Hello,

We sell radio-control gear online, mostly to people who build model aeroplanes. We need a standard-size, high-voltage, metal-gear servo under our own name, with a set of horns and screws in the bag. We expect to sell 50,000 a year.

At 8.4 V it should stall at 0.81 N m, hold 0.27 N m steadily and turn at 462 degrees a second unloaded, over 90 degrees each way. Supply is 4.8 to 8.4 V from the receiver, with command pulses at up to 333 Hz, through the usual three-pole plug at 2.54 mm pitch with the supply in the middle. Free play at the arm should stay under 1.5 degrees. Levers from 8 to 15 mm are wanted, and a stalled arm must do no lasting damage at any of them.

It must drop into the standard bay: a cut-out of 41 x 20.5 mm with screw holes on 49 x 10 mm. Allow 28 mm below the mounting surface and 20 mm above it, horn not counted. The shaft takes standard 23-tooth horns, 5.9 mm across the spline, with an M3 screw. Everything in the bag may weigh 70 g. Engines shake it and dust gets in, but it need not survive water.

It ships in a padded mailer. Our returns are stripped gears, leads torn out, mounting parts lost from the bag, and sensors broken by people who turn the arm by hand. A 20 N pull on the lead should do no harm. A dealer should be able to open the servo with a screwdriver.

We can pay 14 dollars, packed, at the factory gate. The maker is a small-parts moulder and gear cutter. Its plastic moulds have no side cores, and it cannot finish gear teeth after hardening.

Regards,
Purchasing

The designer's answer:

**What the arm does to the shaft**

1. **Load cases.** The shortest lever on my horns is 7.3 mm, so a stall puts 0.81 / 0.0073 = 111 N on the pushrod. The horn plate's middle stands 8.15 mm above the upper bearing's middle, so the shaft supports matter as much as the teeth. The steady case is a third of this.

2. **Motor and ratio.** A coreless or brushless motor would run cooler, but the price points to a brushed ferrite motor, 16 x 17 mm, giving 19,700 rpm free and 5 mN m at stall. The output needs 462 / 6 = 77 rpm. I choose 226:1, which asks 17,400 rpm and leaves 12 % for drag. A ratio of 270 would give more torque but only 73 rpm. At stall, 5 mN m x 226 = 1.13 N m, so the train must be 72 % efficient, or 92 % a mesh on average.

**Folding four meshes into a 40 mm case**

3. **Two lines of gears.** The steps are 10:50, 10:50, 10:35 and 12:31. Set out in a row, the axes would span 9 + 9 + 9 + 11 = 38 mm before any gear or motor radius is added. Instead the first and third gears share a pin at x = -1, and the second gear sits above the motor at x = -10. Motor to output is then 20 mm. Face widths in mesh grow with the load: 0.9, 1.2, 1.9 and 3.9 mm.

4. **A hood over the motor pinion.** The second gear needs a pin where the motor shaft already is. A pin held only in the roof would be a cantilever. A hood on the gear deck covers the motor pinion, opens toward the first wheel and carries the pin's lower end. The second wheel is hat-shaped and turns round the hood with 0.3 mm to spare.

5. **Output bearings.** Plain bushes would be cheaper but would add play. I use two 6 x 10 x 3 ball bearings: one in a boss on the roof, one inside the underside of the output gear on a spigot of the deck. Placed under the gear, the lower one would still have to clear the first wheel, and would lift the output teeth and the roof by about 2 mm. The servo would be that much taller, with no less load on the upper bearing. The bearing middles are 10.55 mm apart, so the upper one carries 111 x 18.7 / 10.55 = 197 N from the pushrod and up to 18 N from the teeth, against a static rating of about 220 N. Sunk 2.5 mm lower, into the roof itself, it would see up to 247 N, even with the horn lowered as far.

**Teeth that are not hardened**

6. **Materials.** Hardened teeth would need finishing that the maker cannot do. All gears but the first wheel are therefore 42CrMo4 as sold, about 30 HRC, whose flanks start to dent at about 1.8 x 750 = 1,350 MPa. The output teeth carry 0.81 / 0.00793 = 102 N; over 3.9 x 0.5 mm that is 52 MPa, or about 165 MPa at the root with a form factor of 3.15. Their flanks see about 1,080 MPa at the pitch point, and the second wheel's, with 14 N on 1.2 mm, about 990. Free-cutting brass turns more quickly, but would see about 870 and 800 MPa there and starts to dent at about 1.8 x 310 = 560. It serves for the first wheel, which sees about 470. The third wheel's teeth are only 1.9 mm wide, and it must grip its pinion at 0.33 N m.

7. **Pins.** The centre pin is 1.47 mm across. With both tooth loads, 149 N, taken at the middle of its 9.35 mm span, it bends at about 1,100 MPa. Soft steel would yield; hardened 100Cr6 does not. Bronze bushes spread the load into the plastic.

**Knowing the angle, and surviving a hand on the arm**

8. **Sensor and stops.** A magnetic sensor would need a second board under the deck, far from the main one. A 5 kilohm potentiometer there is cheaper. A nylon key with crush ribs joins it to the output gear without play. Its track ends at 110 degrees each way, so a steel pin in the gear meets posts in the top case at 100, clear of the commanded 90. At stall the pin takes 0.81 / 0.0062 = 131 N.

9. **Play.** Backlash is a tenth of the module in each mesh. Referred to the output, the four add up to 0.53 degrees, of which the last mesh gives 0.37. Pins and bearings add the rest.

**A case that drops into the bay and opens again**

10. **Case.** Aluminium would cool the motor better. The nylon pieces weigh an estimated 14 g; in aluminium they would be twice that, and the bag would pass 70 g. I use PA6-GF30 in three pieces with stepped lips against dust. Every piece draws in one line: even the hood's window is closed by flats on the mould. Four long screws pass through cover and middle into the top.

11. **Lead and board.** A rubber strain relief has a flange on each side of the end wall and is squeezed in the lower seam. Its outer flange stands 0.8 mm proud, making 40.8 mm in the 41 mm cut-out. One board lies under the motor, pushed against ledges by a foam pad. After 2 s of stall the controller cuts the current to 0.55 A. No brake is fitted; the powered motor holds position.

12. **Mounts and horns.** Rubber grommets and brass eyelets are fitted at the factory so they cannot be lost. The eyelet is 3.1 mm across in a 2.9 mm hole, so it stays in. The four mounting screws cannot be fitted beforehand, so they are sealed with the horn screw in a small pouch of their own. Three horns, a disc, a cross and a star, have holes from 7.3 to 16.5 mm.

**Making**

- Case pieces, horns and key: injection moulded, with draft on the deep walls. The core pins for the gear seats are corrected after first shots, to hold each axis within a 0.115 mm circle.
- Gears: turned, then hobbed. Each compound gear is a pinion pressed 0.04 mm tight into a wheel, so both can be hobbed right through.
- Pins: hardened and ground. Bushes: turned bronze, knurled to hold in the plastic.
- Eyelets: drawn from strip. Grommets and strain relief: compression moulded. Label and foam pad: die-cut.
- Board: two layers, with all parts on top; programmed before it is fitted.
- Bought: motor, potentiometer, bearings, screws, sensor plug and socket, and the lead with its plug.

**Assembly**

1. Support the middle case on a mandrel. Press in the deck bushes, slide the first gear under the hood, then press in both pins and the lower bearing.
2. Fit motor and potentiometer from below and screw them fast.
3. Plug the potentiometer into the programmed board, seat the board and strain relief, and solder the motor tags.
4. Add the second gear, then the output gear, then the third gear, which overlaps the output gear.
5. Grease, lower the top case with its bearing and bushes, and store the centre position.
6. Close the cover, drive the four screws, test, then fit grommets, eyelets and label.
7. Seal the mounting screws and the horn screw in their pouch, and bag it with the servo and the horns.

For service, the same four screws release the top, and the second, third and output gears lift out. The first gear stays trapped by its pressed pin.

**Check against the brief**

- Bay: met, 40.8 x 20 mm in 41 x 20.5, holes on 49 x 10; the lead goes in first, with the servo tilted.
- Shaft and plug: met, 23 teeth, 5.9 mm across, M3; three contacts at 2.54 mm with the supply in the middle.
- Height: met, about 25 mm below the mounting surface and 19.3 above, at the shaft's end, against 28 and 20.
- Mass: 65 g by estimate against 70, with 3 g for the lead; to be weighed.
- Travel: met, 90 degrees each way.
- Arm turned by hand: the stops act 10 degrees before the sensor's track ends; their strength is to be tested.
- Lost mounting parts: met; grommets and eyelets are fitted, and the four mounting screws are sealed in a pouch with the horn screw, which takes a packing step.
- Levers: met, 7.3 to 16.5 mm.
- Stall torque and speed: to be tested; both rest on the train's losses.
- Steady 0.27 N m: needs about 1.4 / 3 = 0.47 A, below the 0.55 A limit; motor temperature to be tested.
- Free play: estimated at 1.0 to 1.3 degrees; to be tested.
- Stall without damage: to be tested. On the shortest lever the upper bearing sees 111 x 18.7 / 10.55 + 18 = 215 N against a static rating of about 220 N. As 215 N is only 2 % under a rounded rating, the bearing must still be shown to run smoothly after stalls on the 7.3 mm lever.
- Tooth flanks: by estimate the output gear sees 1,080 MPa at stall and the second wheel 990, or 1,230 and 1,080 where one tooth pair carries all the load low on the pinion, under the 1,350 MPa at which their steel starts to dent; wear to be tested. The third wheel comes within 2 % of that limit at the pitch point, at about 1,330 MPa from 50 N on 1.9 mm, and exceeds it lower on the pinion, at about 1,440. Before release it needs a face of at least 2.2 mm, or harder steel in both gears; its flanks must be inspected for dents after the stall test.
- Stripped gears: at stall the output teeth bear 165 MPa at the root and the third wheel's, by the same form factor, about 195, against a yield of 750; shocks to the arm are to be tested.
- Supply range and 333 Hz command: to be tested.
- Lead pull of 20 N, vibration and dust: to be tested.
- Opening by a dealer: met, except for the first gear.
- Padded mailer: not shown; the packed bag must be drop-tested.
- Price and volume: not costed; moulds, machine time and packing must be priced at 50,000 a year against the 14 dollars before release. The ferrite motor, potentiometer and moulds without side cores serve it; the output gear and second wheel, which take more machine time in steel than in brass, and the screws' pouch add to it.

design.py (build123d, millimetres) builds the pieces and their assembly, and ends with product, the parts list, where each made piece names the folder of its shop programs. Its other words: bodies: what moves as one, the first standing still; joins: how the copies of a body hold; joints: a tree, each at 0 in the pose drawn; stops: copies that meet at the end of a range; couples: gears, screws, belts and cables; cables: drawn only; order: each copy with the way it comes from, and how far; show: about six seconds of the product at work; beside: lies by the product; yearly: how many are made in a year; spec: the ratings, loads, sizes and flows of such a product; drives: what moves each axis; tolerances: datums, sizes and fits that matter, by piece. Part 1 of 2:

FILE: design.py
"""Standard-size, high-voltage, metal-gear aircraft servo, with its horns and screws beside it."""

import math
from collections import namedtuple

from build123d import *


# Case
LENGTH, WIDTH, CORNER_R = 40, 20, 1.2
DRAFT = 0.5
LOWER_SEAM, UPPER_SEAM, ROOF_Z = 3.1, 24.1, 36.8
WALL, TOP_WALL, FLOOR = 1.4, 1.25, 1.1
SCREW_X, SCREW_Y = 17.6, 7.6
NOTCH, NOTCH_H = 4.5, 1.4
LIP_SETBACK, LIP_T, LIP_H, LIP_END, LIP_PLAY = 0.95, 0.7, 0.8, 4.8, 0.1
PILOT_PLAY, CRUSH, CRUSH_R = 0.05, 0.045, 0.35  # a side: play of pilots, bite of the sensor key's crush ribs
LEAD_IN, INSIDE_R, BLEND_R = 0.3, 0.5, 0.2

# Axes, all upright and on the long centre plane
OUTPUT_X = 10
CENTRE_X, MOTOR_X = -1, -10
AXIS_ZONE = 0.115  # each seat's axis is moulded within a circle of this diameter

# Roof
ARCH_R, ARCH_X, ARCH_Z = 80, 1.8, 36.55
EAVES_Z, EAVES_X, EAVES_W = 33.5, (-18.6, 18.7), 19.6
ROOF_X, ROOF_W = (-15.7, 17.6), 18
SHIELD_H, SHIELD_X, SHIELD_FRONT_W, SHIELD_W, SHIELD_WIDEST = 0.15, (-4.2, 17.4), 10.4, 16.6, (4, 11)
RIB_X, RIB_W, RIB_H, RIB_PITCH, RIB_LENGTHS = -3.7, 1.1, 0.25, 2.2, (5.8, 6.9, 6.4, 5, 6)
BOSS_D, BOSS_TOP_D, BOSS_Z, SHAFT_HOLE_D = 12.8, 12.4, 40.2, 6.3
LABEL_X, LABEL_L, LABEL_W, LABEL_R, LABEL_T = -9.7, 9.2, 15.4, 0.8, 0.2

# Mounting tabs, for the standard servo bay of 41 x 20.5 with holes on 49 x 10
TAB_L, TAB_W, TAB_T, TAB_Z, TAB_R = 54, 18.2, 2.7, 26.6, 1.2
MOUNT_X, MOUNT_Y, SEAT_D, MOUTH_W = 24.5, 5, 4.5, 2.6
GUSSET_L, GUSSET_H, GUSSET_W = 5.5, 1.4, 0.9
GROMMET_IN, GROMMET_OUT, GROMMET_W, GROMMET_R, GROMMET_T, GROMMET_BORE = 4.3, 2.6, 8.5, 1.1, 1.5, 2.9
TONGUE_W, TONGUE_L, TONGUE_R = 2.4, 2.5, 0.6
EYELET_D, EYELET_T, EYELET_L, EYELET_FLANGE_D, EYELET_R = 3.1, 0.25, 5, 5, 0.5

# Inside the top case
SHOULDER_Z, SHOULDER_X, CEILING_Z, CEILING_X, CEILING_W = 32.4, (-17.8, 17.5), 35.4, (-15, 16.6), 16
TOP_POST_D, CASE_PILOT_D = 4, 1.75
PIN_BOSS_D, PIN_BOSS_Z, PIN_POCKET_Z = 5.4, 33.65, 35.6
UPPER_SEAT_D, UPPER_RELIEF_D, SEAT_WEB_W, SHAFT_FLOAT = 12.4, 8.6, 7, 0.15
STOP_T, STOP_Z, STOP_NOTCH, BUTTRESS_L, BUTTRESS_T = 1.6, 31.2, 0.4, 4, 1.2
TRAVEL, STOP_ANGLE = 90, 100  # each way: the controller's range, and the hard stops; the potentiometer's track ends at 110

# Inside the middle case
DECK_Z, DECK_T, DECK_PAD_T, DECK_PAD_D = 23.7, 1.5, 1, 14
POST_D, SCREW_HOLE_D = 4.4, 2.2
HOOD_D, HOOD_EDGE, HOOD_ROOM_Z, HOOD_T, HOOD_CAP_D, HOOD_Z = 7.2, 1, 26.3, 1.5, 4.8, 28.9
CRADLE_D, CRADLE_T, CRADLE_H, CRADLE_X = 16.3, 1.1, 8, -7
SPIGOT_SHOULDER_D, SPIGOT_Z, SPIGOT_BORE = 7, 28.5, 2.9
GUIDE_PITCH, GUIDE_T, GUIDE_H, LEDGE_Y, MOTOR_LEDGE_X = 4.4, 1.2, 4, 7.3, -1.5

# Gear train, 226 to 1
# In three meshes the pinion is shifted out as far as its wheel is shifted in; in the last both are shifted out, and work at 23 degrees.
# All but the first wheel are 42CrMo4 as sold, about 30 HRC. At stall the output teeth bear 165 MPa at the root.
# Each mesh has a tenth of its module as backlash; the last takes it all off the steel pinion. With the motor held the output has about 1 degree of free play.
Gear = namedtuple("Gear", "module teeth shift backlash z0 z1")
PRESSURE_ANGLE = 20
MOTOR_PINION = Gear(0.3, 10, 0.4, 0.01, 23.2, 25.4)
FIRST_WHEEL = Gear(0.3, 50, -0.4, 0.02, 24.1, 25)
FIRST_PINION = Gear(0.3, 10, 0.4, 0.01, 24.05, 26.85)
SECOND_WHEEL = Gear(0.3, 50, -0.4, 0.02, 25.4, 26.6)
SECOND_PINION = Gear(0.4, 10, 0.4, 0.01, 29.25, 33.25)
THIRD_WHEEL = Gear(0.4, 35, -0.4, 0.03, 31.2, 33.1)
THIRD_PINION = Gear(0.5, 12, 0.3, 0.05, 26.9, 33.25)
OUTPUT_WHEEL = Gear(0.5, 31, 0.24, 0, 25.6, 30.8)
FIRST_BORE, SECOND_BORE, THIRD_BORE = 2.8, 3.8, 6
SERRATION_GRIP = 0.04  # a wheel's press closes the steel pinion's bore by less than 0.015
CROWN_D, CROWN_BORE, CROWN_ROOM_Z, CROWN_Z = 9.8, 7.8, 29.45, 30.65
EDGE = 0.1

# Axles: hardened pins, pressed in at their lower ends and a close slip fit at the top; the pinions run on them in grease
PIN_BORE, PIN_D, PIN_TOP = 1.5, 1.47, 35.3
DECK_BUSH_BORE, ROOF_BUSH_BORE = 1.45, 1.48
BUSH_SEAT_D, BUSH_SEAT_L, BUSH_GRIP, BUSH_L, BUSH_FLANGE_D, BUSH_FLANGE_T = 3, 1.7, 0.03, 1.5, 4, 0.3

# Output shaft: 23-tooth servo spline, tapped M3
SPLINE_TEETH, SPLINE_D, SPLINE_ROOT_D, FLUTE_R, SPLINE_Z, SHAFT_Z, SPLINE_CHAMFER = 23, 5.9, 5.4, 0.28, 41.2, 44.1, 0.4
THREAD_D, THREAD_PITCH, THREAD_DEPTH, TAP_DRILL_DEPTH, COUNTERSINK_D = 3, 0.5, 6, 7.2, 3.6
BEARING_BORE, BEARING_D, BEARING_W, UPPER_BEARING_Z, LOWER_BEARING_Z = 6, 10, 3, 36.15, 25.6  # two MR106, the upper one in the roof's boss
SEAT_GRIP, SPIGOT_GRIP, RING_PLAY = 0.04, 0.03, 0.01  # each bearing's still ring is pressed into the case; the gear slips into and over the others
SEAT_LIMITS, SPIGOT_LIMITS = [-0.05, 0.05], [-0.06, 0.02]  # under and over their sizes
HUB_D, LOWER_RELIEF_D, RELIEF_H = 7, 8.5, 0.3
STOP_PIN_D, STOP_PIN_GRIP, STOP_PIN_Z, STOP_PIN_L, STOP_PIN_R = 1.5, 0.02, 27.6, 5.6, 6.2
KEY_L, KEY_W, KEY_R, KEY_H, KEY_END_PLAY, KEY_RIB_PITCH, BLADE_RIB_PITCH = 4.4, 3.4, 1, 3, 0.2, 2, 1.4

# Motor and potentiometer
MOTOR_D, MOTOR_L, MOTOR_BOSS_D, MOTOR_BOSS_H, MOTOR_REAR_BOSS_H, END_PLAY = 16, 17, 5, 1.5, 1, 0.05
MOTOR_SCREW_SEAT_D, MOTOR_SCREW_SINK = 3.5, 0.4
MOTOR_SHAFT_D, MOTOR_KNURL_D, MOTOR_SCREW_D, MOTOR_SCREW_Y, MOTOR_SCREW_HOLE_D = 1.5, 1.53, 1.6, 5.5, 1.8
TAG_Y, TAG_W, TAG_T, TAG_L = 5.6, 1.4, 0.3, 2.4
POT_W, POT_H, POT_BUSH_D, POT_BUSH_H, POT_SHAFT_D, BLADE_T = 11, 5, 4, 1.2, 2.5, 1.2
POT_SCREW_X, POT_SCREW_L, POT_EAR_D, POT_EAR_T, POT_PILOT_D, POT_PILOT_Z = 2.3, 6, 4, 1, 1.6, 22.8
POT_TAG_Y, POT_TAG_L, PAD_PITCH = -4.5, 1.5, 2

# Board, pad and lead
BOARD_GAP, BOARD_T, BOARD_X, BOARD_W = 0.7, 1, (-18.1, 17.2), 16.2  # the ledges keep the board this gap under the motor
BOARD_CUT_R, BOARD_BOSS_HOLE_D, TAG_HOLE_D, WIRE_HOLE_D, LEAD_PAD_X = 3.7, 5.4, 1.7, 0.8, 15
PAD_X, PAD_L, PAD_W, PAD_R, PAD_T = 10, 7, 8, 1, 2
SOCKET_AT, SOCKET_SIZE, SOCKET_WALL = (9.5, 4.9), (5, 2.9, 4.3), 0.5  # JST SH, three poles, top entry
SENSOR_PITCH, SENSOR_PLUG_IN, SENSOR_PLUG_OUT, SENSOR_PLUG_GRIP, POLE_KEY = 1, 3, 2, 0.02, 0.4
WIRE_D, SENSOR_WIRE_D, SENSOR_FOLD_Z = 1.3, 0.6, (8.2, 13.3)
RELIEF_W, RELIEF_T, RELIEF_RIM, RELIEF_FLANGE_T = 6, 2.7, 0.9, 0.8  # case and outer flange together are shorter than the bay
RELIEF_SQUEEZE, CORE_SQUEEZE = 0.4, 0.2
PLUG_L, PLUG_W, PLUG_T, PLUG_PITCH = 14, 7.9, 2.6, 2.54  # universal three-pole servo plug
LEAD_BEND_X, LEAD_BEND_R, LEAD_HEADING, LEAD_RUN, COIL_R, COIL_PITCH, COIL_HALF_TURNS = 22.5, 5.8, 53, 21, 16.8, 1.5, 5
TAIL_R, TAIL_ANGLE, TAIL_RUN = 7, 120, 3

# Horns, for the 23-tooth servo spline
PLATE_T, HORN_HUB_D, HORN_H, HORN_FILLET, HORN_DRAFT = 2.2, 8.4, 5.7, 0.6, 1
SPLINE_GRIP, SPLINE_TIP_PLAY = 0.03, 0.03  # a horn's teeth are tight in the flutes, so that it stays on without its screw
HORN_SCREW_HOLE_D = 3.2
HEAD_RECESS_D, HEAD_RECESS_H = 5.9, 1.2
LINK_HOLE_D, ARM_TIP_R, MARK_H = 1.5, 2.4, 0.1
Arms = namedtuple("Arms", "count holes first_hole hole_pitch root_w web_r")
CROSS_ARMS, STAR_ARMS = Arms(4, 4, 7.5, 3, 9.2, 3), Arms(6, 3, 7.3, 2.9, 9.4, 0.6)
DISC_D, DISC_ROWS, DISC_ROW_R, DISC_HOLE_PITCH = 21, 4, 7.5, 3.6
CROSS_MARKS = [(12.2, 1.9, 1.7), (12.2, -1.9, 1.7), (5.7, 2.6, 2), (5.7, -2.6, 2)]
STAR_MARKS = [(11.6, 1.8, 1.3), (11.6, -1.8, 1.3), (5.2, 3, 1.9)]
DISC_MARKS = [(5.2, 5.2, 3)]

# Screws
CASE_SCREW_D, CASE_SCREW_L, CASE_SCREW_THREAD_L = 2, 28, 10
MOUNT_SCREW_D, MOUNT_SCREW_L, MOUNT_SCREW_PITCH, MOUNT_CORE_D, MOUNT_SHANK_D, MOUNT_SHANK_L = 2.5, 14, 0.9, 1.6, 1.8, 5.2
MOUNT_FLANGE_D, MOUNT_FLANGE_T, MOUNT_HEAD_D, MOUNT_HEAD_H, MOUNT_POINT_L = 5.6, 0.4, 3.6, 2.2, 2.2
HORN_SCREW_L, HORN_SCREW_HEAD_D, HORN_SCREW_HEAD_H, SOCKET_AF, SOCKET_DEPTH = 6, 5.5, 2, 2, 1.4
HEAD_KNURLS, HEAD_KNURL_DEPTH = 40, 0.1

# Where the loose pieces lie: x, y and heading
DISC_PLACE, CROSS_PLACE, STAR_PLACE = (-16.2, -51.3, -40), (22.7, -45.4, 5), (60.5, -42.8, 31)
HORN_SCREW_PLACE = (-18.6, -25.4, 192)
MOUNT_SCREW_PLACES = [(55.4, 10.7, 1.5), (57, -0.5, 2.5), (57.8, -10.6, -1.5), (58.3, -21.6, -3.5)]

DECK_UNDERSIDE = DECK_Z - DECK_T
MOTOR_Z = DECK_UNDERSIDE - DECK_PAD_T
BOARD_TOP = MOTOR_Z - MOTOR_L - BOARD_GAP
BOARD_Z = BOARD_TOP - BOARD_T
LEAD_Z = LOWER_SEAM + RELIEF_T / 2
POT_Z = MOTOR_Z - POT_H
JOURNAL_D, RECESS_D, HUB_Z = BEARING_BORE - RING_PLAY, BEARING_D + RING_PLAY, UPPER_BEARING_Z - SHAFT_FLOAT
KEY_Z = LOWER_BEARING_Z + BEARING_W + RELIEF_H
CENTRE_PIN_Z, SHORT_PIN_Z = DECK_Z - BUSH_SEAT_L, HOOD_Z - BUSH_SEAT_L
CENTRE_PIN_L, SHORT_PIN_L = PIN_TOP - CENTRE_PIN_Z, PIN_TOP - SHORT_PIN_Z
CORNERS = [(sx * SCREW_X, sy * SCREW_Y) for sx in (-1, 1) for sy in (-1, 1)]
MOUNTS = [(sx * MOUNT_X, sy * MOUNT_Y) for sx in (-1, 1) for sy in (-1, 1)]
MOTOR_SCREWS = [(MOTOR_X, side * MOTOR_SCREW_Y) for side in (-1, 1)]
MOTOR_TAGS = [(MOTOR_X, side * TAG_Y) for side in (-1, 1)]
LEAD_PADS = [(LEAD_PAD_X, k * PAD_PITCH) for k in (1, 0, -1)]
ON_FLOOR = (Align.CENTER, Align.CENTER, Align.MIN)
HANGING = (Align.CENTER, Align.CENTER, Align.MAX)


def level(z):
    return Plane.XY.offset(z)


def polar(radius, angle):
    return radius * math.cos(math.radians(angle)), radius * math.sin(math.radians(angle))


def half_section(points):
    """The half section of a round piece from (radius, z) corners, ready to be revolved about Z."""
    with BuildSketch(Plane.XZ) as section:
        Polygon(*points, align=None)
    return section.sketch


def lip_outline(setback, end):
    """The outline of a seam's lip or rebate: set back from the walls, and ending short of the screw posts."""
    with BuildSketch() as outline:
        Rectangle(LENGTH - 2 * setback, WIDTH - 2 * end)
        Rectangle(LENGTH - 2 * end, WIDTH - 2 * setback)
    return outline.sketch


def crush_rib(length):
    """A round rib along Z, standing on z = 0; its upper end is tapered as the lead-in."""
    with BuildPart() as rib:
        revolve(half_section([(0, 0), (CRUSH_R, 0), (CRUSH_R, length - LEAD_IN), (CRUSH_R / 2, length), (0, length)]))
    return rib.part


def pitch_radius(gear):
    return gear.module * gear.teeth / 2


def tip_radius(gear):
    return pitch_radius(gear) + gear.module * (1 + gear.shift)


def root_radius(gear):
    return pitch_radius(gear) - gear.module * (1.25 - gear.shift)


def tooth_gaps(gear):
    """The gaps between the involute teeth of a spur gear, with a tooth on +X, at the gear's lower face."""
    pressure = math.radians(PRESSURE_ANGLE)
    base, root, tip = pitch_radius(gear) * math.cos(pressure), root_radius(gear), tip_radius(gear)
    at_pitch = (math.pi / 2 - 2 * gear.shift * math.tan(pressure) + gear.backlash / gear.module) / gear.teeth

    def flank(radius, side):
        roll = math.acos(min(base / radius, 1))
        half_gap = at_pitch - (math.tan(pressure) - pressure) + (math.tan(roll) - roll)
        return polar(radius, side * math.degrees(half_gap))

    foot, past = max(base, root), tip + 0.02
    with BuildSketch() as gap:
        with BuildLine():
            for side in (-1, 1):
                ThreePointArc(flank(foot, side), flank((foot + tip) / 2, side), flank(past, side))
                if root < foot:
                    Line(flank(root, side), flank(foot, side))
            ThreePointArc(flank(root, -1), (root, 0), flank(root, 1))
            Polyline(flank(past, -1), (tip + gear.module, 0), flank(past, 1))
        make_face()
    with BuildSketch(level(gear.z0)) as gaps:
        with PolarLocations(0, gear.teeth, start_angle=180 / gear.teeth):
            add(gap.sketch)
    return gaps.sketch


def make_top_case():
    ring_z, collar_z = UPPER_BEARING_Z, PIN_BOSS_Z
    pin_x, pin_y = polar(STOP_PIN_R, STOP_ANGLE)
    stop_x = OUTPUT_X + pin_x - STOP_PIN_D / 2 + STOP_NOTCH
    with BuildPart() as case:
        # Walls, drafted both ways from the parting under the tabs, and ending in an arch
        for end_z in (ROOF_Z, UPPER_SEAM):
            with BuildSketch(level(TAB_Z)):
                RectangleRounded(LENGTH, WIDTH, CORNER_R)
            extrude(amount=end_z - TAB_Z, taper=DRAFT)
        with Locations((ARCH_X, 0, ARCH_Z - ARCH_R)):
            Cylinder(ARCH_R, 2 * WIDTH, rotation=(90, 0, 0), mode=Mode.INTERSECT)

        # Flat roof with sloping ends; its side facets run down to the arch, and flatten toward the crown
        with BuildPart():
            for x in (ARCH_X - LENGTH / 2 - 1, ARCH_X, ARCH_X + LENGTH / 2 + 1):
                foot = Vector(EAVES_W / 2, ARCH_Z - ARCH_R + math.sqrt(ARCH_R**2 - (x - ARCH_X) ** 2) - 0.05)
                past_edge = foot + (Vector(ROOF_W / 2, ROOF_Z) - foot) * 1.5
                half = [(foot.X, SHOULDER_Z), (foot.X, foot.Y), (past_edge.X, past_edge.Y)]
                with BuildSketch(Plane.YZ.offset(x)):
                    Polygon(*half, *[(-y, z) for y, z in reversed(half)], align=None)
            loft()
            with BuildSketch(Plane.XZ.offset(-WIDTH)):
                Polygon((EAVES_X[0], EAVES_Z), (EAVES_X[1], EAVES_Z), (ROOF_X[1], ROOF_Z), (ROOF_X[0], ROOF_Z), align=None)
            extrude(amount=2 * WIDTH, mode=Mode.INTERSECT)

        # Shield, ribs and shaft boss
        with BuildSketch(level(ROOF_Z)):
            with BuildLine():
                front, back = (SHIELD_X[0], SHIELD_FRONT_W / 2), (SHIELD_X[1], 0)
                side = Line(*[(x, SHIELD_W / 2) for x in SHIELD_WIDEST])
                TangentArc(side @ 0, front, tangent=(-1, 0))
                EllipticalCenterArc((SHIELD_WIDEST[1], 0), back[0] - SHIELD_WIDEST[1], SHIELD_W / 2, start_angle=0, arc_size=90)
                Line(front, (SHIELD_X[0], 0))
                mirror(about=Plane.XZ)
            make_face()
        extrude(amount=SHIELD_H)
        with BuildSketch(level(ROOF_Z + SHIELD_H)):
            for k, length in enumerate(RIB_LENGTHS):
                with Locations((RIB_X + length / 2, (k - 2) * RIB_PITCH)):
                    Rectangle(length, RIB_W)
        extrude(amount=RIB_H)
        with Locations((OUTPUT_X, 0, ROOF_Z)):
            Cone(BOSS_D / 2, BOSS_TOP_D / 2, BOSS_Z - ROOF_Z, align=ON_FLOOR)
        fillet(case.edges().group_by(Axis.Z)[-1], BLEND_R)

        # Tabs with open seats for the grommets, and a gusset between each pair
        with BuildSketch(level(TAB_Z)):
            RectangleRounded(TAB_L, TAB_W, TAB_R)
            with Locations(*MOUNTS):
                Circle(SEAT_D / 2, mode=Mode.SUBTRACT)
            with GridLocations(TAB_L, 2 * MOUNT_Y, 2, 2):
                Rectangle(SEAT_D, MOUTH_W, mode=Mode.SUBTRACT)
        extrude(amount=TAB_T)
        with BuildSketch(Plane.XZ):
            with Locations((0, TAB_Z + TAB_T)):
                Trapezoid(LENGTH + 2 * GUSSET_L, GUSSET_H, math.degrees(math.atan2(GUSSET_H, GUSSET_L + 0.2)), align=(Align.CENTER, Align.MIN))
        extrude(amount=GUSSET_W / 2, both=True)

        # Gear room, less the screw posts, pin bosses, collar under the bearing seat, and the buttressed stops that cradle the pin
        with BuildPart(mode=Mode.SUBTRACT):
            with BuildSketch(level(UPPER_SEAM)):
                Rectangle(LENGTH - 2 * TOP_WALL, WIDTH - 2 * TOP_WALL)
            extrude(amount=SHOULDER_Z - UPPER_SEAM, taper=DRAFT)
            for z, (x0, x1), width in ((SHOULDER_Z, SHOULDER_X, CEILING_W + 1), (CEILING_Z, CEILING_X, CEILING_W)):
                with BuildSketch(level(z)):
                    with Locations(((x0 + x1) / 2, 0)):
                        Rectangle(x1 - x0, width)
            loft()
            with BuildSketch(level(UPPER_SEAM)):
                add(lip_outline(LIP_SETBACK - LIP_PLAY, LIP_END - 2 * LIP_PLAY))
            extrude(amount=LIP_H + 2 * LIP_PLAY)
            with BuildSketch(level(UPPER_SEAM)):
                with Locations(*CORNERS):
                    Circle(TOP_POST_D / 2)
            extrude(amount=CEILING_Z - UPPER_SEAM, taper=-DRAFT, mode=Mode.SUBTRACT)
            with Locations((CENTRE_X, 0, PIN_BOSS_Z), (MOTOR_X, 0, PIN_BOSS_Z)):
                Cylinder(PIN_BOSS_D / 2, CEILING_Z - PIN_BOSS_Z, align=ON_FLOOR, mode=Mode.SUBTRACT)
            with BuildSketch(level(collar_z)):
                with Locations((OUTPUT_X, 0)):
                    Circle(UPPER_SEAT_D / 2)
                    Rectangle(LENGTH / 2 - OUTPUT_X, SEAT_WEB_W, align=(Align.MIN, Align.CENTER))
            extrude(amount=CEILING_Z - collar_z, mode=Mode.SUBTRACT)
            with BuildSketch(level(STOP_Z)):
                with Locations((stop_x - STOP_T / 2, 0)):
                    Rectangle(STOP_T, WIDTH)
                with Locations(*[(stop_x - BUTTRESS_L / 2, side * pin_y) for side in (-1, 1)]):
                    Rectangle(BUTTRESS_L, BUTTRESS_T)
            extrude(amount=CEILING_Z - STOP_Z, taper=-DRAFT, mode=Mode.SUBTRACT)
            with Locations(*[(OUTPUT_X + pin_x, side * pin_y, STOP_Z) for side in (-1, 1)]):
                Cylinder(STOP_PIN_D / 2 + STOP_PIN_GRIP, collar_z - STOP_Z, align=ON_FLOOR)

        # Seat of the upper bearing, pockets for the bushes and pilots for the case screws
        seat_r, seat_top, relief_top = (BEARING_D - SEAT_GRIP) / 2, ring_z + BEARING_W, ring_z + BEARING_W + SHAFT_FLOAT
        with BuildPart(mode=Mode.PRIVATE) as seat:
            revolve(half_section([
                (0, STOP_Z), (seat_r + LEAD_IN, STOP_Z), (seat_r + LEAD_IN, ring_z), (seat_r, ring_z + LEAD_IN), (seat_r, seat_top),
                (UPPER_RELIEF_D / 2, seat_top), (UPPER_RELIEF_D / 2, relief_top), (SHAFT_HOLE_D / 2, relief_top),
                (SHAFT_HOLE_D / 2, BOSS_Z), (0, BOSS_Z)]))
        with Locations((OUTPUT_X, 0)):
            add(seat.part, mode=Mode.SUBTRACT)
        with Locations(*[Plane((x, 0, PIN_BOSS_Z), z_dir=(0, 0, -1)) for x in (CENTRE_X, MOTOR_X)]):
            CounterSinkHole(BUSH_SEAT_D / 2, BUSH_SEAT_D / 2 + LEAD_IN, PIN_POCKET_Z - PIN_BOSS_Z, 90)
        with BuildSketch(level(UPPER_SEAM)):
            with Locations(*CORNERS):
                Circle(CASE_PILOT_D / 2)
        extrude(amount=SHOULDER_Z - UPPER_SEAM, taper=DRAFT, mode=Mode.SUBTRACT)
        with Locations(*[(x, y, UPPER_SEAM) for x, y in CORNERS]):
            Cone(SCREW_HOLE_D / 2, SCREW_HOLE_D / 2 - 2 * LEAD_IN, 2 * LEAD_IN, align=ON_FLOOR, mode=Mode.SUBTRACT)
    return case.part


def make_middle_case():
    room_h = DECK_UNDERSIDE - LOWER_SEAM
    with BuildPart() as case:
        with BuildSketch(level(LOWER_SEAM)):
            RectangleRounded(LENGTH, WIDTH, CORNER_R)
        extrude(amount=UPPER_SEAM - LOWER_SEAM, taper=DRAFT)

        # Lip round the sunken gear deck
        with BuildSketch(level(UPPER_SEAM)):
            add(lip_outline(LIP_SETBACK, LIP_END))
        extrude(amount=LIP_H)
        with BuildSketch(level(DECK_Z)):
            add(lip_outline(LIP_SETBACK + LIP_T, LIP_END))
        extrude(amount=UPPER_SEAM + LIP_H - DECK_Z, mode=Mode.SUBTRACT)

        # Room for motor, potentiometer and board, less the posts, cradle, pads, guides and ledges
        # The cover's rebate is left out at the lead's end, so that the cover shuts one way round only
        with BuildPart(mode=Mode.SUBTRACT):
            with BuildSketch(level(LOWER_SEAM)):
                Rectangle(LENGTH - 2 * WALL, WIDTH - 2 * WALL)
            extrude(amount=room_h, taper=DRAFT)
            with BuildSketch(level(LOWER_SEAM)):
                add(lip_outline(LIP_SETBACK - LIP_PLAY, LIP_END - 2 * LIP_PLAY))
                with Locations((LENGTH / 2, 0)):
                    Rectangle(NOTCH, WIDTH, mode=Mode.SUBTRACT)
            extrude(amount=LIP_H + 2 * LIP_PLAY)
            with BuildSketch(level(LOWER_SEAM)):
                with Locations(*CORNERS):
                    Circle(POST_D / 2)
            extrude(amount=room_h, taper=-DRAFT, mode=Mode.SUBTRACT)
            with BuildPart(mode=Mode.SUBTRACT):
                with BuildSketch(level(DECK_UNDERSIDE)):
                    with Locations((MOTOR_X, 0)):
                        Circle(CRADLE_D / 2 + CRADLE_T)
                extrude(amount=-CRADLE_H, taper=DRAFT)
                with BuildSketch(level(DECK_UNDERSIDE - CRADLE_H)):
                    with Locations((MOTOR_X, 0)):
                        Circle(CRADLE_D / 2)
                extrude(amount=CRADLE_H, taper=DRAFT, mode=Mode.SUBTRACT)
                split(bisect_by=Plane((CRADLE_X, 0, DECK_UNDERSIDE), z_dir=(1, 0, -0.02)))
            with BuildSketch(level(MOTOR_Z)):
                with Locations((MOTOR_X, 0)):
                    Circle(HOOD_D / 2)
                    SlotCenterToCenter(2 * MOTOR_SCREW_Y, MOTOR_SCREW_SEAT_D + 1, rotation=90)
                with Locations((CENTRE_X, 0)):
                    Circle(PIN_BOSS_D / 2)
                with Locations((OUTPUT_X, 0)):
                    Circle(DECK_PAD_D / 2)
            extrude(amount=DECK_PAD_T, mode=Mode.SUBTRACT)
            with BuildSketch(level(POT_Z + POT_EAR_T)):
                with Locations((POT_SCREW_X, 0)):
                    Circle(POT_EAR_D / 2)
            extrude(amount=DECK_UNDERSIDE - POT_Z - POT_EAR_T, taper=-DRAFT, mode=Mode.SUBTRACT)
            guides = [OUTPUT_X + side * GUIDE_PITCH / 2 for side in (-1, 1)]
            for places, inner_y, low_z in ((guides, POT_W / 2 + LIP_PLAY, DECK_UNDERSIDE - GUIDE_H), ([*guides, MOTOR_LEDGE_X], LEDGE_Y, BOARD_TOP)):
                with BuildSketch(level(DECK_UNDERSIDE)):
                    with Locations(*[(x, 0) for x in places]):
                        with GridLocations(0, WIDTH / 2 + inner_y, 1, 2):
                            Rectangle(GUIDE_T, WIDTH / 2 - inner_y)
                extrude(amount=low_z - DECK_UNDERSIDE, taper=DRAFT, mode=Mode.SUBTRACT)
            # The rebate runs on behind the ledges
            with BuildSketch(level(LOWER_SEAM)):
                with GridLocations(0, WIDTH - 2 * LIP_SETBACK - LIP_T, 1, 2):
                    Rectangle(LENGTH - 2 * LIP_END, LIP_T + 2 * LIP_PLAY)
            extrude(amount=LIP_H + 2 * LIP_PLAY)

        # Hood over the motor pinion, open toward the first gear; its cap carries the short pin
        with BuildSketch(level(DECK_Z)):
            with Locations((MOTOR_X, 0)):
                Circle(HOOD_D / 2)
            with Locations((MOTOR_X + HOOD_EDGE, 0)):
                Rectangle(HOOD_D, HOOD_D, align=(Align.MIN, Align.CENTER), mode=Mode.SUBTRACT)
        extrude(amount=HOOD_ROOM_Z + HOOD_T - DECK_Z, taper=DRAFT)
        with Locations((MOTOR_X, 0, HOOD_ROOM_Z)):
            Cylinder(HOOD_CAP_D / 2, HOOD_Z - HOOD_ROOM_Z, align=ON_FLOOR)
        with BuildSketch(level(MOTOR_Z)):
            with Locations((MOTOR_X, 0)):
                Circle(MOTOR_BOSS_D / 2 + PILOT_PLAY)
        extrude(amount=HOOD_ROOM_Z - MOTOR_Z, taper=DRAFT, mode=Mode.SUBTRACT)
        with Locations((MOTOR_X, 0, MOTOR_Z)):
            Cone(MOTOR_BOSS_D / 2 + LEAD_IN, MOTOR_BOSS_D / 2, LEAD_IN, align=ON_FLOOR, mode=Mode.SUBTRACT)
        with Locations(*[(x, y, DECK_Z) for x, y in MOTOR_SCREWS]):
            CounterBoreHole(MOTOR_SCREW_HOLE_D / 2, MOTOR_SCREW_SEAT_D / 2, MOTOR_SCREW_SINK, DECK_Z - MOTOR_Z)

        # Pockets for the deck bushes, and the hollow spigot of the lower bearing; a flat on its shoulder clears the first wheel
        with Locations((CENTRE_X, 0, DECK_Z), (MOTOR_X, 0, HOOD_Z)):
            CounterSinkHole(BUSH_SEAT_D / 2, BUSH_SEAT_D / 2 + LEAD_IN, BUSH_SEAT_L, 90)
        seat_r = (BEARING_BORE + SPIGOT_GRIP) / 2
        with BuildPart(mode=Mode.PRIVATE) as spigot:
            revolve(half_section([
                (0, DECK_Z), (SPIGOT_SHOULDER_D / 2, DECK_Z), (SPIGOT_SHOULDER_D / 2, LOWER_BEARING_Z), (seat_r, LOWER_BEARING_Z),
                (seat_r, SPIGOT_Z - LEAD_IN), (seat_r - LEAD_IN, SPIGOT_Z), (0, SPIGOT_Z)]))
            split(bisect_by=Plane.YZ.offset(-BEARING_BORE / 2 - PILOT_PLAY))
        with Locations((OUTPUT_X, 0)):
            add(spigot.part)
        with BuildSketch(level(SPIGOT_Z)):
            with Locations((OUTPUT_X, 0)):
                Circle(SPIGOT_BORE / 2)
        extrude(amount=MOTOR_Z - SPIGOT_Z, taper=-DRAFT, mode=Mode.SUBTRACT)
        with Locations((OUTPUT_X, 0, MOTOR_Z)):
            Cylinder(POT_BUSH_D / 2 + PILOT_PLAY, POT_BUSH_H + 2 * LIP_PLAY, align=ON_FLOOR, mode=Mode.SUBTRACT)
            Cone(POT_BUSH_D / 2 + LEAD_IN, POT_BUSH_D / 2, LEAD_IN, align=ON_FLOOR, mode=Mode.SUBTRACT)
        with Locations((POT_SCREW_X, 0, POT_Z + POT_EAR_T)):
            Cylinder(POT_PILOT_D / 2, POT_PILOT_Z - POT_Z - POT_EAR_T, align=ON_FLOOR, mode=Mode.SUBTRACT)

        # Ways for the case screws and the lead
        with BuildSketch(level(UPPER_SEAM)):
            with Locations(*CORNERS):
                Circle(SCREW_HOLE_D / 2)
        extrude(amount=LOWER_SEAM - UPPER_SEAM, taper=-DRAFT, mode=Mode.SUBTRACT)
        with BuildSketch(level(LOWER_SEAM + RELIEF_T)):
            with Locations((LENGTH / 2, 0)):
                Rectangle(4 * WALL, RELIEF_W)
        extrude(amount=-RELIEF_T, taper=-DRAFT, mode=Mode.SUBTRACT)
    return case.part


def make_bottom_cover():
    notch_r = LENGTH / 2 - NOTCH
    with BuildPart() as cover:
        with BuildSketch(level(LOWER_SEAM)):
            RectangleRounded(LENGTH, WIDTH, CORNER_R)
        extrude(amount=-LOWER_SEAM, taper=2 * DRAFT)
        fillet(cover.edges().group_by(Axis.Z)[0], BLEND_R)

        # Corners cut back for the screw heads
        with BuildSketch():
            with GridLocations(LENGTH, WIDTH, 2, 2):
                RectangleRounded(2 * NOTCH, 2 * NOTCH, SCREW_X - notch_r)
        extrude(amount=NOTCH_H, mode=Mode.SUBTRACT)

        # Lip, notched for the lead; tray; screw holes
        with BuildSketch(level(LOWER_SEAM)):
            add(lip_outline(LIP_SETBACK, LIP_END))
            Rectangle(LENGTH - 2 * (LIP_SETBACK + LIP_T), WIDTH - 2 * (LIP_SETBACK + LIP_T), mode=Mode.SUBTRACT)
            with Locations((LENGTH / 2, 0)):
                Rectangle(NOTCH, WIDTH - 2 * LIP_END, mode=Mode.SUBTRACT)
        extrude(amount=LIP_H)
        with BuildSketch(level(FLOOR)):
            Rectangle(LENGTH - 2 * (LIP_SETBACK + LIP_T), WIDTH - 2 * (LIP_SETBACK + LIP_T))
            with GridLocations(LENGTH, WIDTH, 2, 2):
                RectangleRounded(2 * (NOTCH + FLOOR), 2 * (NOTCH + FLOOR), SCREW_X - notch_r + FLOOR, mode=Mode.SUBTRACT)
        extrude(amount=LOWER_SEAM - FLOOR, mode=Mode.SUBTRACT)
        fillet(cover.edges().filter_by_position(Axis.Z, FLOOR, FLOOR), INSIDE_R)
        with Locations(*CORNERS):
            Cylinder(SCREW_HOLE_D / 2, LOWER_SEAM, align=ON_FLOOR, mode=Mode.SUBTRACT)
    return cover.part


def make_output_gear():
    gear, journal_r, recess_r = OUTPUT_WHEEL, JOURNAL_D / 2, RECESS_D / 2
    recess_top, drill_r = LOWER_BEARING_Z + BEARING_W, (THREAD_D - THREAD_PITCH) / 2
    with BuildPart() as output:
        revolve(half_section([
            (0, KEY_Z), (LOWER_RELIEF_D / 2, KEY_Z), (LOWER_RELIEF_D / 2, recess_top), (recess_r, recess_top),
            (recess_r, gear.z0 + LEAD_IN), (recess_r + LEAD_IN / 2, gear.z0), (tip_radius(gear), gear.z0), (tip_radius(gear), gear.z1),
            (HUB_D / 2, gear.z1), (HUB_D / 2, HUB_Z), (journal_r, HUB_Z), (journal_r, BOSS_Z - LEAD_IN), (SPLINE_D / 2, BOSS_Z),
            (SPLINE_D / 2, SHAFT_Z - SPLINE_CHAMFER), (SPLINE_D / 2 - SPLINE_CHAMFER, SHAFT_Z), (0, SHAFT_Z)]))
        extrude(tooth_gaps(gear), gear.z1 - gear.z0, dir=(0, 0, 1), mode=Mode.SUBTRACT)

        # Spline. The hobbed flutes are drawn as arcs, without their run-out of 2 mm toward the bearing
        with BuildSketch(level(SPLINE_Z)):
            with PolarLocations(SPLINE_ROOT_D / 2 + FLUTE_R, SPLINE_TEETH):
                Circle(FLUTE_R)
        extrude(amount=SHAFT_Z - SPLINE_Z, mode=Mode.SUBTRACT)

        # M3 for the horn screw
        with Locations((0, 0, SHAFT_Z)):
            CounterSinkHole(THREAD_D / 2, COUNTERSINK_D / 2, THREAD_DEPTH, 90)
            Cylinder(drill_r, TAP_DRILL_DEPTH, align=HANGING, mode=Mode.SUBTRACT)

        # Pocket for the sensor key, hole for the stop pin
        with BuildSketch(level(KEY_Z)):
            RectangleRounded(KEY_L, KEY_W, KEY_R)
        extrude(amount=KEY_H, mode=Mode.SUBTRACT)
        with Locations((STOP_PIN_R, 0, gear.z1)):
            CounterSinkHole(STOP_PIN_D / 2, STOP_PIN_D / 2 + 2 * EDGE, gear.z1 - gear.z0, 90)
    return output.part


def flat_wheel(gear, bore, mouth_up, lead_in):
    """A plain wheel; its bore is chamfered on the side from which the pinion is pressed in."""
    with BuildPart() as wheel:
        with Locations((0, 0, gear.z0)):
            Cylinder(tip_radius(gear), gear.z1 - gear.z0, align=ON_FLOOR)
        mouth = Plane((0, 0, gear.z1)) if mouth_up else Plane((0, 0, gear.z0), z_dir=(0, 0, -1))
        with Locations(mouth):
            CounterSinkHole(bore / 2, bore / 2 + lead_in, gear.z1 - gear.z0, 90)
        extrude(tooth_gaps(gear), gear.z1 - gear.z0, dir=(0, 0, 1), mode=Mode.SUBTRACT)
    return wheel.part


def stepped_pinion(gear, wheel_bore, shoulder_z, end_z, mouth_z):
    """A pinion whose teeth are turned down from the shoulder to one end, where the wheel is pressed onto their stumps. The pin enters at mouth_z."""
    far_z = gear.z0 + gear.z1 - end_z
    way, stub_r, bore_r = math.copysign(1, far_z - end_z), (wheel_bore + SERRATION_GRIP) / 2, PIN_BORE / 2
    near, far = (LEAD_IN, EDGE) if mouth_z == end_z else (EDGE, LEAD_IN)
    with BuildPart() as pinion:
        revolve(half_section([
            (bore_r, end_z + way * near), (bore_r + near, end_z), (stub_r - LEAD_IN / 2, end_z), (stub_r, end_z + way * LEAD_IN),
            (stub_r, shoulder_z), (tip_radius(gear), shoulder_z), (tip_radius(gear), far_z), (bore_r + far, far_z), (bore_r, far_z - way * far)]))
        extrude(tooth_gaps(gear), gear.z1 - gear.z0, dir=(0, 0, 1), mode=Mode.SUBTRACT)
    return pinion.part


def make_first_wheel():
    return flat_wheel(FIRST_WHEEL, FIRST_BORE, mouth_up=True, lead_in=EDGE)


def make_first_pinion():
    return stepped_pinion(FIRST_PINION, FIRST_BORE, FIRST_WHEEL.z1, FIRST_PINION.z0, FIRST_PINION.z1)


def make_second_wheel():
    """Hat-shaped, to sit over the hood."""
    gear, bore_r = SECOND_WHEEL, SECOND_BORE / 2
    with BuildPart() as wheel:
        revolve(half_section([
            (CROWN_BORE / 2, gear.z0), (tip_radius(gear), gear.z0), (tip_radius(gear), gear.z1), (CROWN_D / 2, gear.z1),
            (CROWN_D / 2, CROWN_Z - LEAD_IN), (CROWN_D / 2 - LEAD_IN, CROWN_Z), (bore_r + 2 * EDGE, CROWN_Z), (bore_r, CROWN_Z - 2 * EDGE),
            (bore_r, CROWN_ROOM_Z), (CROWN_BORE / 2, CROWN_ROOM_Z)]))
        extrude(tooth_gaps(gear), gear.z1 - gear.z0, dir=(0, 0, 1), mode=Mode.SUBTRACT)
    return wheel.part


def make_second_pinion():
    return stepped_pinion(SECOND_PINION, SECOND_BORE, CROWN_Z, SECOND_PINION.z0, SECOND_PINION.z0)


def make_third_wheel():
    return flat_wheel(THIRD_WHEEL, THIRD_BORE, mouth_up=False, lead_in=LEAD_IN)


def make_third_pinion():
    return stepped_pinion(THIRD_PINION, THIRD_BORE, THIRD_WHEEL.z0, THIRD_PINION.z1, THIRD_PINION.z0)


def make_motor_pinion():
    gear = MOTOR_PINION
    with BuildPart() as pinion:
        with Locations((0, 0, gear.z0)):
            Cylinder(tip_radius(gear), gear.z1 - gear.z0, align=ON_FLOOR)
        with Locations(Plane((0, 0, gear.z0), z_dir=(0, 0, -1))):
            CounterSinkHole(MOTOR_SHAFT_D / 2, MOTOR_SHAFT_D / 2 + EDGE, gear.z1 - gear.z0, 90)
        extrude(tooth_gaps(gear), gear.z1 - gear.z0, dir=(0, 0, 1), mode=Mode.SUBTRACT)
    return pinion.part


def pin(diameter, length):
    with BuildPart() as rod:
        Cylinder(diameter / 2, length, align=ON_FLOOR)
        chamfer(rod.edges().filter_by(GeomType.CIRCLE), LEAD_IN)
    return rod.part


def make_centre_pin():
    return pin(PIN_D, CENTRE_PIN_L)


def make_short_pin():
    return pin(PIN_D, SHORT_PIN_L)


def make_stop_pin():
    return pin(STOP_PIN_D + STOP_PIN_GRIP, STOP_PIN_L)


def pin_bush(bore):
    """The flange is the thrust face of the gear next to it. The body is drawn plain at its turned size; its knurl stands 0.1 a side higher"""
    body_r, bore_r = (BUSH_SEAT_D + BUSH_GRIP) / 2, bore / 2
    with BuildPart() as bush:
        revolve(half_section([
            (bore_r, -BUSH_L), (body_r - LEAD_IN, -BUSH_L), (body_r, LEAD_IN - BUSH_L), (body_r, 0), (BUSH_FLANGE_D / 2, 0),
            (BUSH_FLANGE_D / 2, BUSH_FLANGE_T), (bore_r + LEAD_IN, BUSH_FLANGE_T), (bore_r, BUSH_FLANGE_T - LEAD_IN)]))
    return bush.part


def make_deck_bush():
    return pin_bush(DECK_BUSH_BORE)


def make_roof_bush():
    return pin_bush(ROOF_BUSH_BORE)


def make_sensor_key():
    """Crush ribs outside and in the slot leave no play between gear and potentiometer; the blade can slide along the slot."""
    height, slot_w = KEY_H - KEY_END_PLAY, BLADE_T + 2 * PILOT_PLAY
    with BuildPart() as key:
        with BuildSketch():
            RectangleRounded(KEY_L - 2 * PILOT_PLAY, KEY_W - 2 * PILOT_PLAY, KEY_R)
        extrude(amount=height)
        chamfer(key.edges().group_by(Axis.Z)[-1], LEAD_IN)
        Box(POT_SHAFT_D + LEAD_IN, slot_w, height, align=ON_FLOOR, mode=Mode.SUBTRACT)
        with GridLocations(KEY_RIB_PITCH, KEY_W + 2 * (CRUSH - CRUSH_R), 2, 2):
            add(crush_rib(height - LEAD_IN))
        with Locations(Plane((0, 0, height), x_dir=(1, 0, 0), z_dir=(0, 0, -1))):
            with GridLocations(BLADE_RIB_PITCH, BLADE_T - 2 * (CRUSH - CRUSH_R), 2, 2):
                add(crush_rib(height))
    return key.part


def make_inner_ring():
    with BuildPart() as ring:
        Cylinder(HUB_D / 2, BEARING_W, align=ON_FLOOR)
        Cylinder(BEARING_BORE / 2, BEARING_W, align=ON_FLOOR, mode=Mode.SUBTRACT)
        chamfer(ring.edges().filter_by(GeomType.CIRCLE).group_by(SortBy.RADIUS)[0], EDGE)
    return ring.part


def make_outer_ring():
    """With its two shields, which lie a little under the faces."""
    outside, race, shield = BEARING_D / 2, BEARING_D / 2 - 0.5, HUB_D / 2 + 0.15
    with BuildPart() as ring:
        revolve(half_section([
            (shield, EDGE), (race, EDGE), (race, 0), (outside - EDGE, 0), (outside, EDGE), (outside, BEARING_W - EDGE),
            (outside - EDGE, BEARING_W), (race, BEARING_W), (race, BEARING_W - EDGE), (shield, BEARING_W - EDGE)]))
    return ring.part


def make_motor_can():
    """The front face is at z = 0. The rear face is the plastic end cap that carries the tags."""
    with BuildPart() as can:
        Cylinder(MOTOR_D / 2, MOTOR_L, align=HANGING)
        fillet(can.edges().group_by(Axis.Z)[-1], 0.6)
        Cylinder(MOTOR_BOSS_D / 2, MOTOR_BOSS_H, align=ON_FLOOR)
        chamfer(can.edges().group_by(Axis.Z)[-1], LEAD_IN)
        with Locations((0, 0, -MOTOR_L)):
            Cylinder(MOTOR_BOSS_D / 2, MOTOR_REAR_BOSS_H, align=HANGING)
            with GridLocations(0, 2 * TAG_Y, 1, 2):
                Box(TAG_W, TAG_T, TAG_L, align=HANGING)
        with GridLocations(0, 2 * MOTOR_SCREW_Y, 1, 2):
            Cylinder(MOTOR_SCREW_D / 2, 2.5, align=HANGING, mode=Mode.SUBTRACT)
        with Locations((0, 0, MOTOR_BOSS_H)):
            Cylinder(MOTOR_SHAFT_D / 2 + 0.02, MOTOR_L + MOTOR_BOSS_H, align=HANGING, mode=Mode.SUBTRACT)
        with Locations((0, 0, -3)):
            Cylinder(5.3, MOTOR_L - 6, align=HANGING, mode=Mode.SUBTRACT)
    return can.part


def make_motor_rotor():
    """Armature and shaft, knurled where the pinion sits."""
    with BuildPart() as rotor:
        with Locations((0, 0, END_PLAY - MOTOR_L)):
            Cylinder(MOTOR_SHAFT_D / 2, MOTOR_L + MOTOR_PINION.z0 - MOTOR_Z, align=ON_FLOOR)
        with Locations((0, 0, MOTOR_PINION.z0 - MOTOR_Z)):
            Cylinder(MOTOR_KNURL_D / 2, MOTOR_PINION.z1 - MOTOR_PINION.z0, align=ON_FLOOR)
        chamfer(rotor.edges().group_by(Axis.Z)[-1], LEAD_IN)
        with Locations((0, 0, -3 - END_PLAY)):
            Cylinder(5, MOTOR_L - 6 - 2 * END_PLAY, align=HANGING)
    return rotor.part


def make_potentiometer_body():
    """The mounting face is at z = 0."""
    ear_x = POT_SCREW_X - OUTPUT_X
    with BuildPart() as body:
        with BuildSketch():
            RectangleRounded(POT_W, POT_W, 1)
        extrude(amount=-POT_H)
        Cylinder(POT_BUSH_D / 2, POT_BUSH_H, align=ON_FLOOR)
        with BuildSketch(level(-POT_H)):
            SlotCenterPoint((ear_x / 2, 0), (ear_x, 0), POT_EAR_D)
            with Locations((ear_x, 0)):
                Circle(SCREW_HOLE_D / 2, mode=Mode.SUBTRACT)
        extrude(amount=POT_EAR_T)
        with Locations((0, POT_TAG_Y, -POT_H)):
            with GridLocations(PAD_PITCH, 0, 3, 1):
                Box(1, TAG_T, POT_TAG_L, align=HANGING)
        with Locations((0, 0, POT_EAR_T - POT_H)):
            Cylinder(POT_SHAFT_D / 2 + 0.02, POT_H + POT_BUSH_H, align=ON_FLOOR, mode=Mode.SUBTRACT)
    return body.part


def make_potentiometer_shaft():
    """It ends in a blade between two flats."""
    blade_z = KEY_Z - KEY_END_PLAY - MOTOR_Z
    with BuildPart() as shaft:
        with Locations((0, 0, POT_EAR_T - POT_H)):
            Cylinder(POT_SHAFT_D / 2, POT_H - POT_EAR_T + blade_z + KEY_H - LEAD_IN, align=ON_FLOOR)
        chamfer(shaft.edges().group_by(Axis.Z)[-1], LEAD_IN)
        with Locations((0, 0, blade_z)):
            with GridLocations(0, BLADE_T + POT_SHAFT_D, 1, 2):
                Box(POT_SHAFT_D, POT_SHAFT_D, KEY_H, align=ON_FLOOR, mode=Mode.SUBTRACT)
    return shaft.part


def board_outline():
    """Its corners are cut out round the cover's corner blocks."""
    cut = 4 * BOARD_CUT_R
    with BuildSketch() as outline:
        with Locations((sum(BOARD_X) / 2, 0)):
            Rectangle(BOARD_X[1] - BOARD_X[0], BOARD_W)
        with GridLocations(2 * (SCREW_X - BOARD_CUT_R) + cut, 2 * (SCREW_Y - BOARD_CUT_R) + cut, 2, 2):
            RectangleRounded(cut, cut, BOARD_CUT_R, mode=Mode.SUBTRACT)
        with Locations((MOTOR_X, 0)):
            Circle(BOARD_BOSS_HOLE_D / 2, mode=Mode.SUBTRACT)
    return outline.sketch


def make_control_board():
    with BuildPart() as board:
        extrude(board_outline(), BOARD_T)
        with Locations(*MOTOR_TAGS):
            Hole(TAG_HOLE_D / 2)
        with Locations(*LEAD_PADS):
            Hole(WIRE_HOLE_D / 2)
    return board.part


def sensor_plug_outline(grip):
    """The nose of the sensor's plug, with the two keys that let it in one way round only."""
    length, width = SOCKET_SIZE[0] - 2 * (SOCKET_WALL + POLE_KEY) + grip, SOCKET_SIZE[1] - 2 * SOCKET_WALL + grip
    with BuildSketch() as outline:
        Rectangle(length, width)
        with Locations((0, width / 2)):
            Rectangle(length + 2 * POLE_KEY, 2 * POLE_KEY, align=(Align.CENTER, Align.MAX))
    return outline.sketch


def make_sensor_socket():
    with BuildPart() as socket:
        Box(*SOCKET_SIZE, align=ON_FLOOR)
        with BuildSketch(level(SOCKET_SIZE[2])):
            add(sensor_plug_outline(0))
        extrude(amount=-SENSOR_PLUG_IN, mode=Mode.SUBTRACT)
    return socket.part


def make_sensor_plug():
    """Its grip stands on z = 0, the socket's mouth."""
    with BuildPart() as plug:
        extrude(sensor_plug_outline(SENSOR_PLUG_GRIP), -SENSOR_PLUG_IN)
        chamfer(plug.edges().group_by(Axis.Z)[0], LEAD_IN)
        Box(*SOCKET_SIZE[:2], SENSOR_PLUG_OUT, align=ON_FLOOR)
    return plug.part


def make_foam_pad():
    """Drawn free; fitted, it is squeezed by 30 % and holds the board against its ledges."""
    with BuildPart() as pad:
        with BuildSketch():
            RectangleRounded(PAD_L, PAD_W, PAD_R)
        extrude(amount=PAD_T)
    return pad.part


def make_strain_relief():
    """Along X from the outer face of the end wall. Drawn free: the cover squeezes its neck into the notch, and the neck grips the cores."""
    flange_w, flange_t, inside = RELIEF_W + 2 * RELIEF_RIM, RELIEF_T + 2 * RELIEF_RIM, -(LIP_SETBACK + LIP_T)
    with BuildPart() as relief:
        with BuildSketch(Plane.YZ):
            RectangleRounded(RELIEF_W, RELIEF_T + RELIEF_SQUEEZE, 0.4)
        extrude(amount=inside)
        with BuildSketch(Plane.YZ, Plane.YZ.offset(inside - RELIEF_FLANGE_T)):
            RectangleRounded(flange_w, flange_t, 1)
        extrude(amount=RELIEF_FLANGE_T)
        chamfer(relief.edges().group_by(Axis.X)[-1], LEAD_IN)
        with BuildSketch(Plane.YZ):
            SlotOverall(3 * WIRE_D, WIRE_D - CORE_SQUEEZE)
        extrude(amount=WIDTH / 2, both=True, mode=Mode.SUBTRACT)
    return relief.part


def make_plug():
    """Along X from the wire end, standing on its edge; two edges are bevelled as its key."""
    with BuildPart() as plug:
        Box(PLUG_L, PLUG_T, PLUG_W, align=(Align.MIN, Align.CENTER, Align.MIN))
        chamfer(plug.edges().filter_by(Axis.X).group_by(Axis.Y)[-1], 0.6)
        with BuildSketch(Plane((PLUG_L, 0, PLUG_W / 2), x_dir=(0, 0, 1), z_dir=(-1, 0, 0))):
            with GridLocations(PLUG_PITCH, 0, 3, 1):
                Rectangle(0.9, 0.9)
        extrude(amount=PLUG_L / 2, mode=Mode.SUBTRACT)
        with Locations((PLUG_L / 2, PLUG_T / 2, PLUG_W / 2)):
            with Locations(*[(0, 0, k * PLUG_PITCH) for k in (-1, 0, 1)]):
                Box(3, 0.6, 1.3, mode=Mode.SUBTRACT)
    return plug.part

def make_grommet():
    """About its hole, with the tongue that fills the tab's mouth toward +X."""
    with BuildPart() as grommet:
        with BuildSketch(level(-GROMMET_T), level(TAB_T)):
            with Locations(((GROMMET_OUT - GROMMET_IN) / 2, 0)):
                RectangleRounded(GROMMET_IN + GROMMET_OUT, GROMMET_W, GROMMET_R)
        extrude(amount=GROMMET_T)
        fillet(grommet.edges().group_by(Axis.Z)[0] + grommet.edges().group_by(Axis.Z)[-1], LEAD_IN)
        with BuildSketch():
            Circle(SEAT_D / 2)
            RectangleRounded(TONGUE_L, TONGUE_W, TONGUE_R, align=(Align.MIN, Align.CENTER))
        extrude(amount=TAB_T)
        Hole(GROMMET_BORE / 2)
    return grommet.part


def make_eyelet():
    """The flange lies under z = 0; the tube limits how far a screw squeezes the grommet."""
    outside, inside = EYELET_D / 2, EYELET_D / 2 - EYELET_T
    with BuildPart() as eyelet:
        with BuildSketch(Plane.XZ) as section:
            Polygon((inside, -EYELET_T), (EYELET_FLANGE_D / 2, -EYELET_T), (EYELET_FLANGE_D / 2, 0), (outside, 0),
                    (outside, EYELET_L - EYELET_T), (inside, EYELET_L - EYELET_T), align=None)
            fillet(section.vertices().sort_by_distance((outside, 0, 0))[0], EYELET_R)
            fillet(section.vertices().sort_by_distance((inside, -EYELET_T, 0))[0], EYELET_R + EYELET_T)
        revolve()
    return eyelet.part


def make_label():
    with BuildPart() as label:
        with BuildSketch():
            RectangleRounded(LABEL_L, LABEL_W, LABEL_R)
        extrude(amount=LABEL_T)
    return label.part


def horn(plate, holes, marks):
    """A plate with the splined hub on top; holes are (x, y), the seats of the ejector pins (x, y, diameter)."""
    socket_r = (SPLINE_D + SPLINE_TIP_PLAY) / 2
    with BuildPart() as arm:
        extrude(plate, PLATE_T)
        fillet(arm.edges().filter_by(Plane.XY), BLEND_R)
        with BuildSketch(level(PLATE_T)):
            Circle(HORN_HUB_D / 2)
        extrude(amount=HORN_H - PLATE_T, taper=HORN_DRAFT)
        fillet(arm.edges().filter_by_position(Axis.Z, PLATE_T, PLATE_T).sort_by_distance((0, 0, PLATE_T))[0], HORN_FILLET)
        fillet(arm.edges().group_by(Axis.Z)[-1], BLEND_R)
        with BuildSketch(level(HORN_H)):
            Circle(socket_r)
            with PolarLocations(SPLINE_ROOT_D / 2 + FLUTE_R, SPLINE_TEETH):
                Circle(FLUTE_R + SPLINE_GRIP / 2, mode=Mode.SUBTRACT)
        extrude(amount=SPLINE_Z - SHAFT_Z, mode=Mode.SUBTRACT)
        with Locations((0, 0, HORN_H)):
            Cone(socket_r - LEAD_IN, socket_r + 0.05, LEAD_IN, align=HANGING, mode=Mode.SUBTRACT)
        Hole(HORN_SCREW_HOLE_D / 2)
        Cylinder(HEAD_RECESS_D / 2, HEAD_RECESS_H, align=ON_FLOOR, mode=Mode.SUBTRACT)
        with Locations(*holes):
            Hole(LINK_HOLE_D / 2)
        with BuildSketch(level(PLATE_T)):
            for x, y, diameter in marks:
                with Locations((x, y)):
                    Circle(diameter / 2)
        extrude(amount=-MARK_H, mode=Mode.SUBTRACT)
    return arm.part


def repeated(spots, count):
    """The spots (x, y, ...) of one arm, on all of count arms."""
    turned = [(Vector(x, y).rotate(Axis.Z, 360 * k / count), rest) for k in range(count) for x, y, *rest in spots]
    return [(spot.X, spot.Y, *rest) for spot, rest in turned]


def armed_horn(arms, marks):
    """Tapered arms, root_w wide where their edges cross the middle, each with a row of linkage holes."""
    row = [(arms.first_hole + k * arms.hole_pitch, 0) for k in range(arms.holes)]
    reach = row[-1][0]
    lean = math.degrees(math.asin((arms.root_w / 2 - ARM_TIP_R) / reach))
    root, tip = polar(arms.root_w / 2, 90 - lean), polar(ARM_TIP_R, 90 - lean)
    with BuildSketch() as one_arm:
        with BuildLine():
            Polyline((reach + tip[0], tip[1]), root, (root[0], -root[1]), (reach + tip[0], -tip[1]))
            ThreePointArc((reach + tip[0], -tip[1]), (reach + ARM_TIP_R, 0), (reach + tip[0], tip[1]))
        make_face()
    with BuildSketch() as plate:
        Circle(HORN_HUB_D / 2)
        with PolarLocations(0, arms.count):
            add(one_arm.sketch)
        fillet(plate.vertices().sort_by_distance((0, 0, 0))[:arms.count], arms.web_r)
    return horn(plate.sketch, repeated(row, arms.count), repeated(marks, arms.count))


def make_cross_horn():
    return armed_horn(CROSS_ARMS, CROSS_MARKS)


def make_star_horn():
    return armed_horn(STAR_ARMS, STAR_MARKS)


def make_disc_horn():
    with BuildSketch() as plate:
        Circle(DISC_D / 2)
    row = [(DISC_ROW_R, k * DISC_HOLE_PITCH) for k in (-1, 0, 1)]
    return horn(plate.sketch, repeated(row, DISC_ROWS), repeated(DISC_MARKS, DISC_ROWS))


def pan_screw(diameter, length, head_d, head_h, point):
    """Cross-recessed; point is the length of the taper at its tip."""
    with BuildPart() as screw:
        Cylinder(head_d / 2, head_h, align=ON_FLOOR)
        fillet(screw.edges().group_by(Axis.Z)[-1], 0.55 * head_h)
        revolve(half_section([(0, 0), (diameter / 2, 0), (diameter / 2, point - length), (max(diameter / 2 - point, 0.2), -length), (0, -length)]))
        with BuildSketch(level(head_h)):
            Rectangle(0.5 * head_d, 0.12 * head_d)
            Rectangle(0.12 * head_d, 0.5 * head_d)
        extrude(amount=-0.6 * head_h, mode=Mode.SUBTRACT)
    return screw.part


def make_case_screw():
    return pan_screw(CASE_SCREW_D, CASE_SCREW_L, 3.5, 1.25, 0.4)


def make_motor_screw():
    return pan_screw(MOTOR_SCREW_D, 4, 3.2, 1.3, 0.2)


def make_potentiometer_screw():
    return pan_screw(2, POT_SCREW_L, 3.8, 1.7, 1.6)


def make_horn_screw():
    with BuildPart() as screw:
        Cylinder(HORN_SCREW_HEAD_D / 2, HORN_SCREW_HEAD_H, align=ON_FLOOR)
        Cylinder(THREAD_D / 2, HORN_SCREW_L, align=HANGING)
        chamfer(screw.edges().group_by(Axis.Z)[-1] + screw.edges().group_by(Axis.Z)[0], LEAD_IN)
        with BuildSketch():
            with PolarLocations(HORN_SCREW_HEAD_D / 2, HEAD_KNURLS):
                RegularPolygon(HEAD_KNURL_DEPTH, 4)
        extrude(amount=HORN_SCREW_HEAD_H, mode=Mode.SUBTRACT)
        with BuildSketch(level(HORN_SCREW_HEAD_H)):
            RegularPolygon(SOCKET_AF / 2, 6, major_radius=False)
        extrude(amount=-SOCKET_DEPTH, mode=Mode.SUBTRACT)
    return screw.part
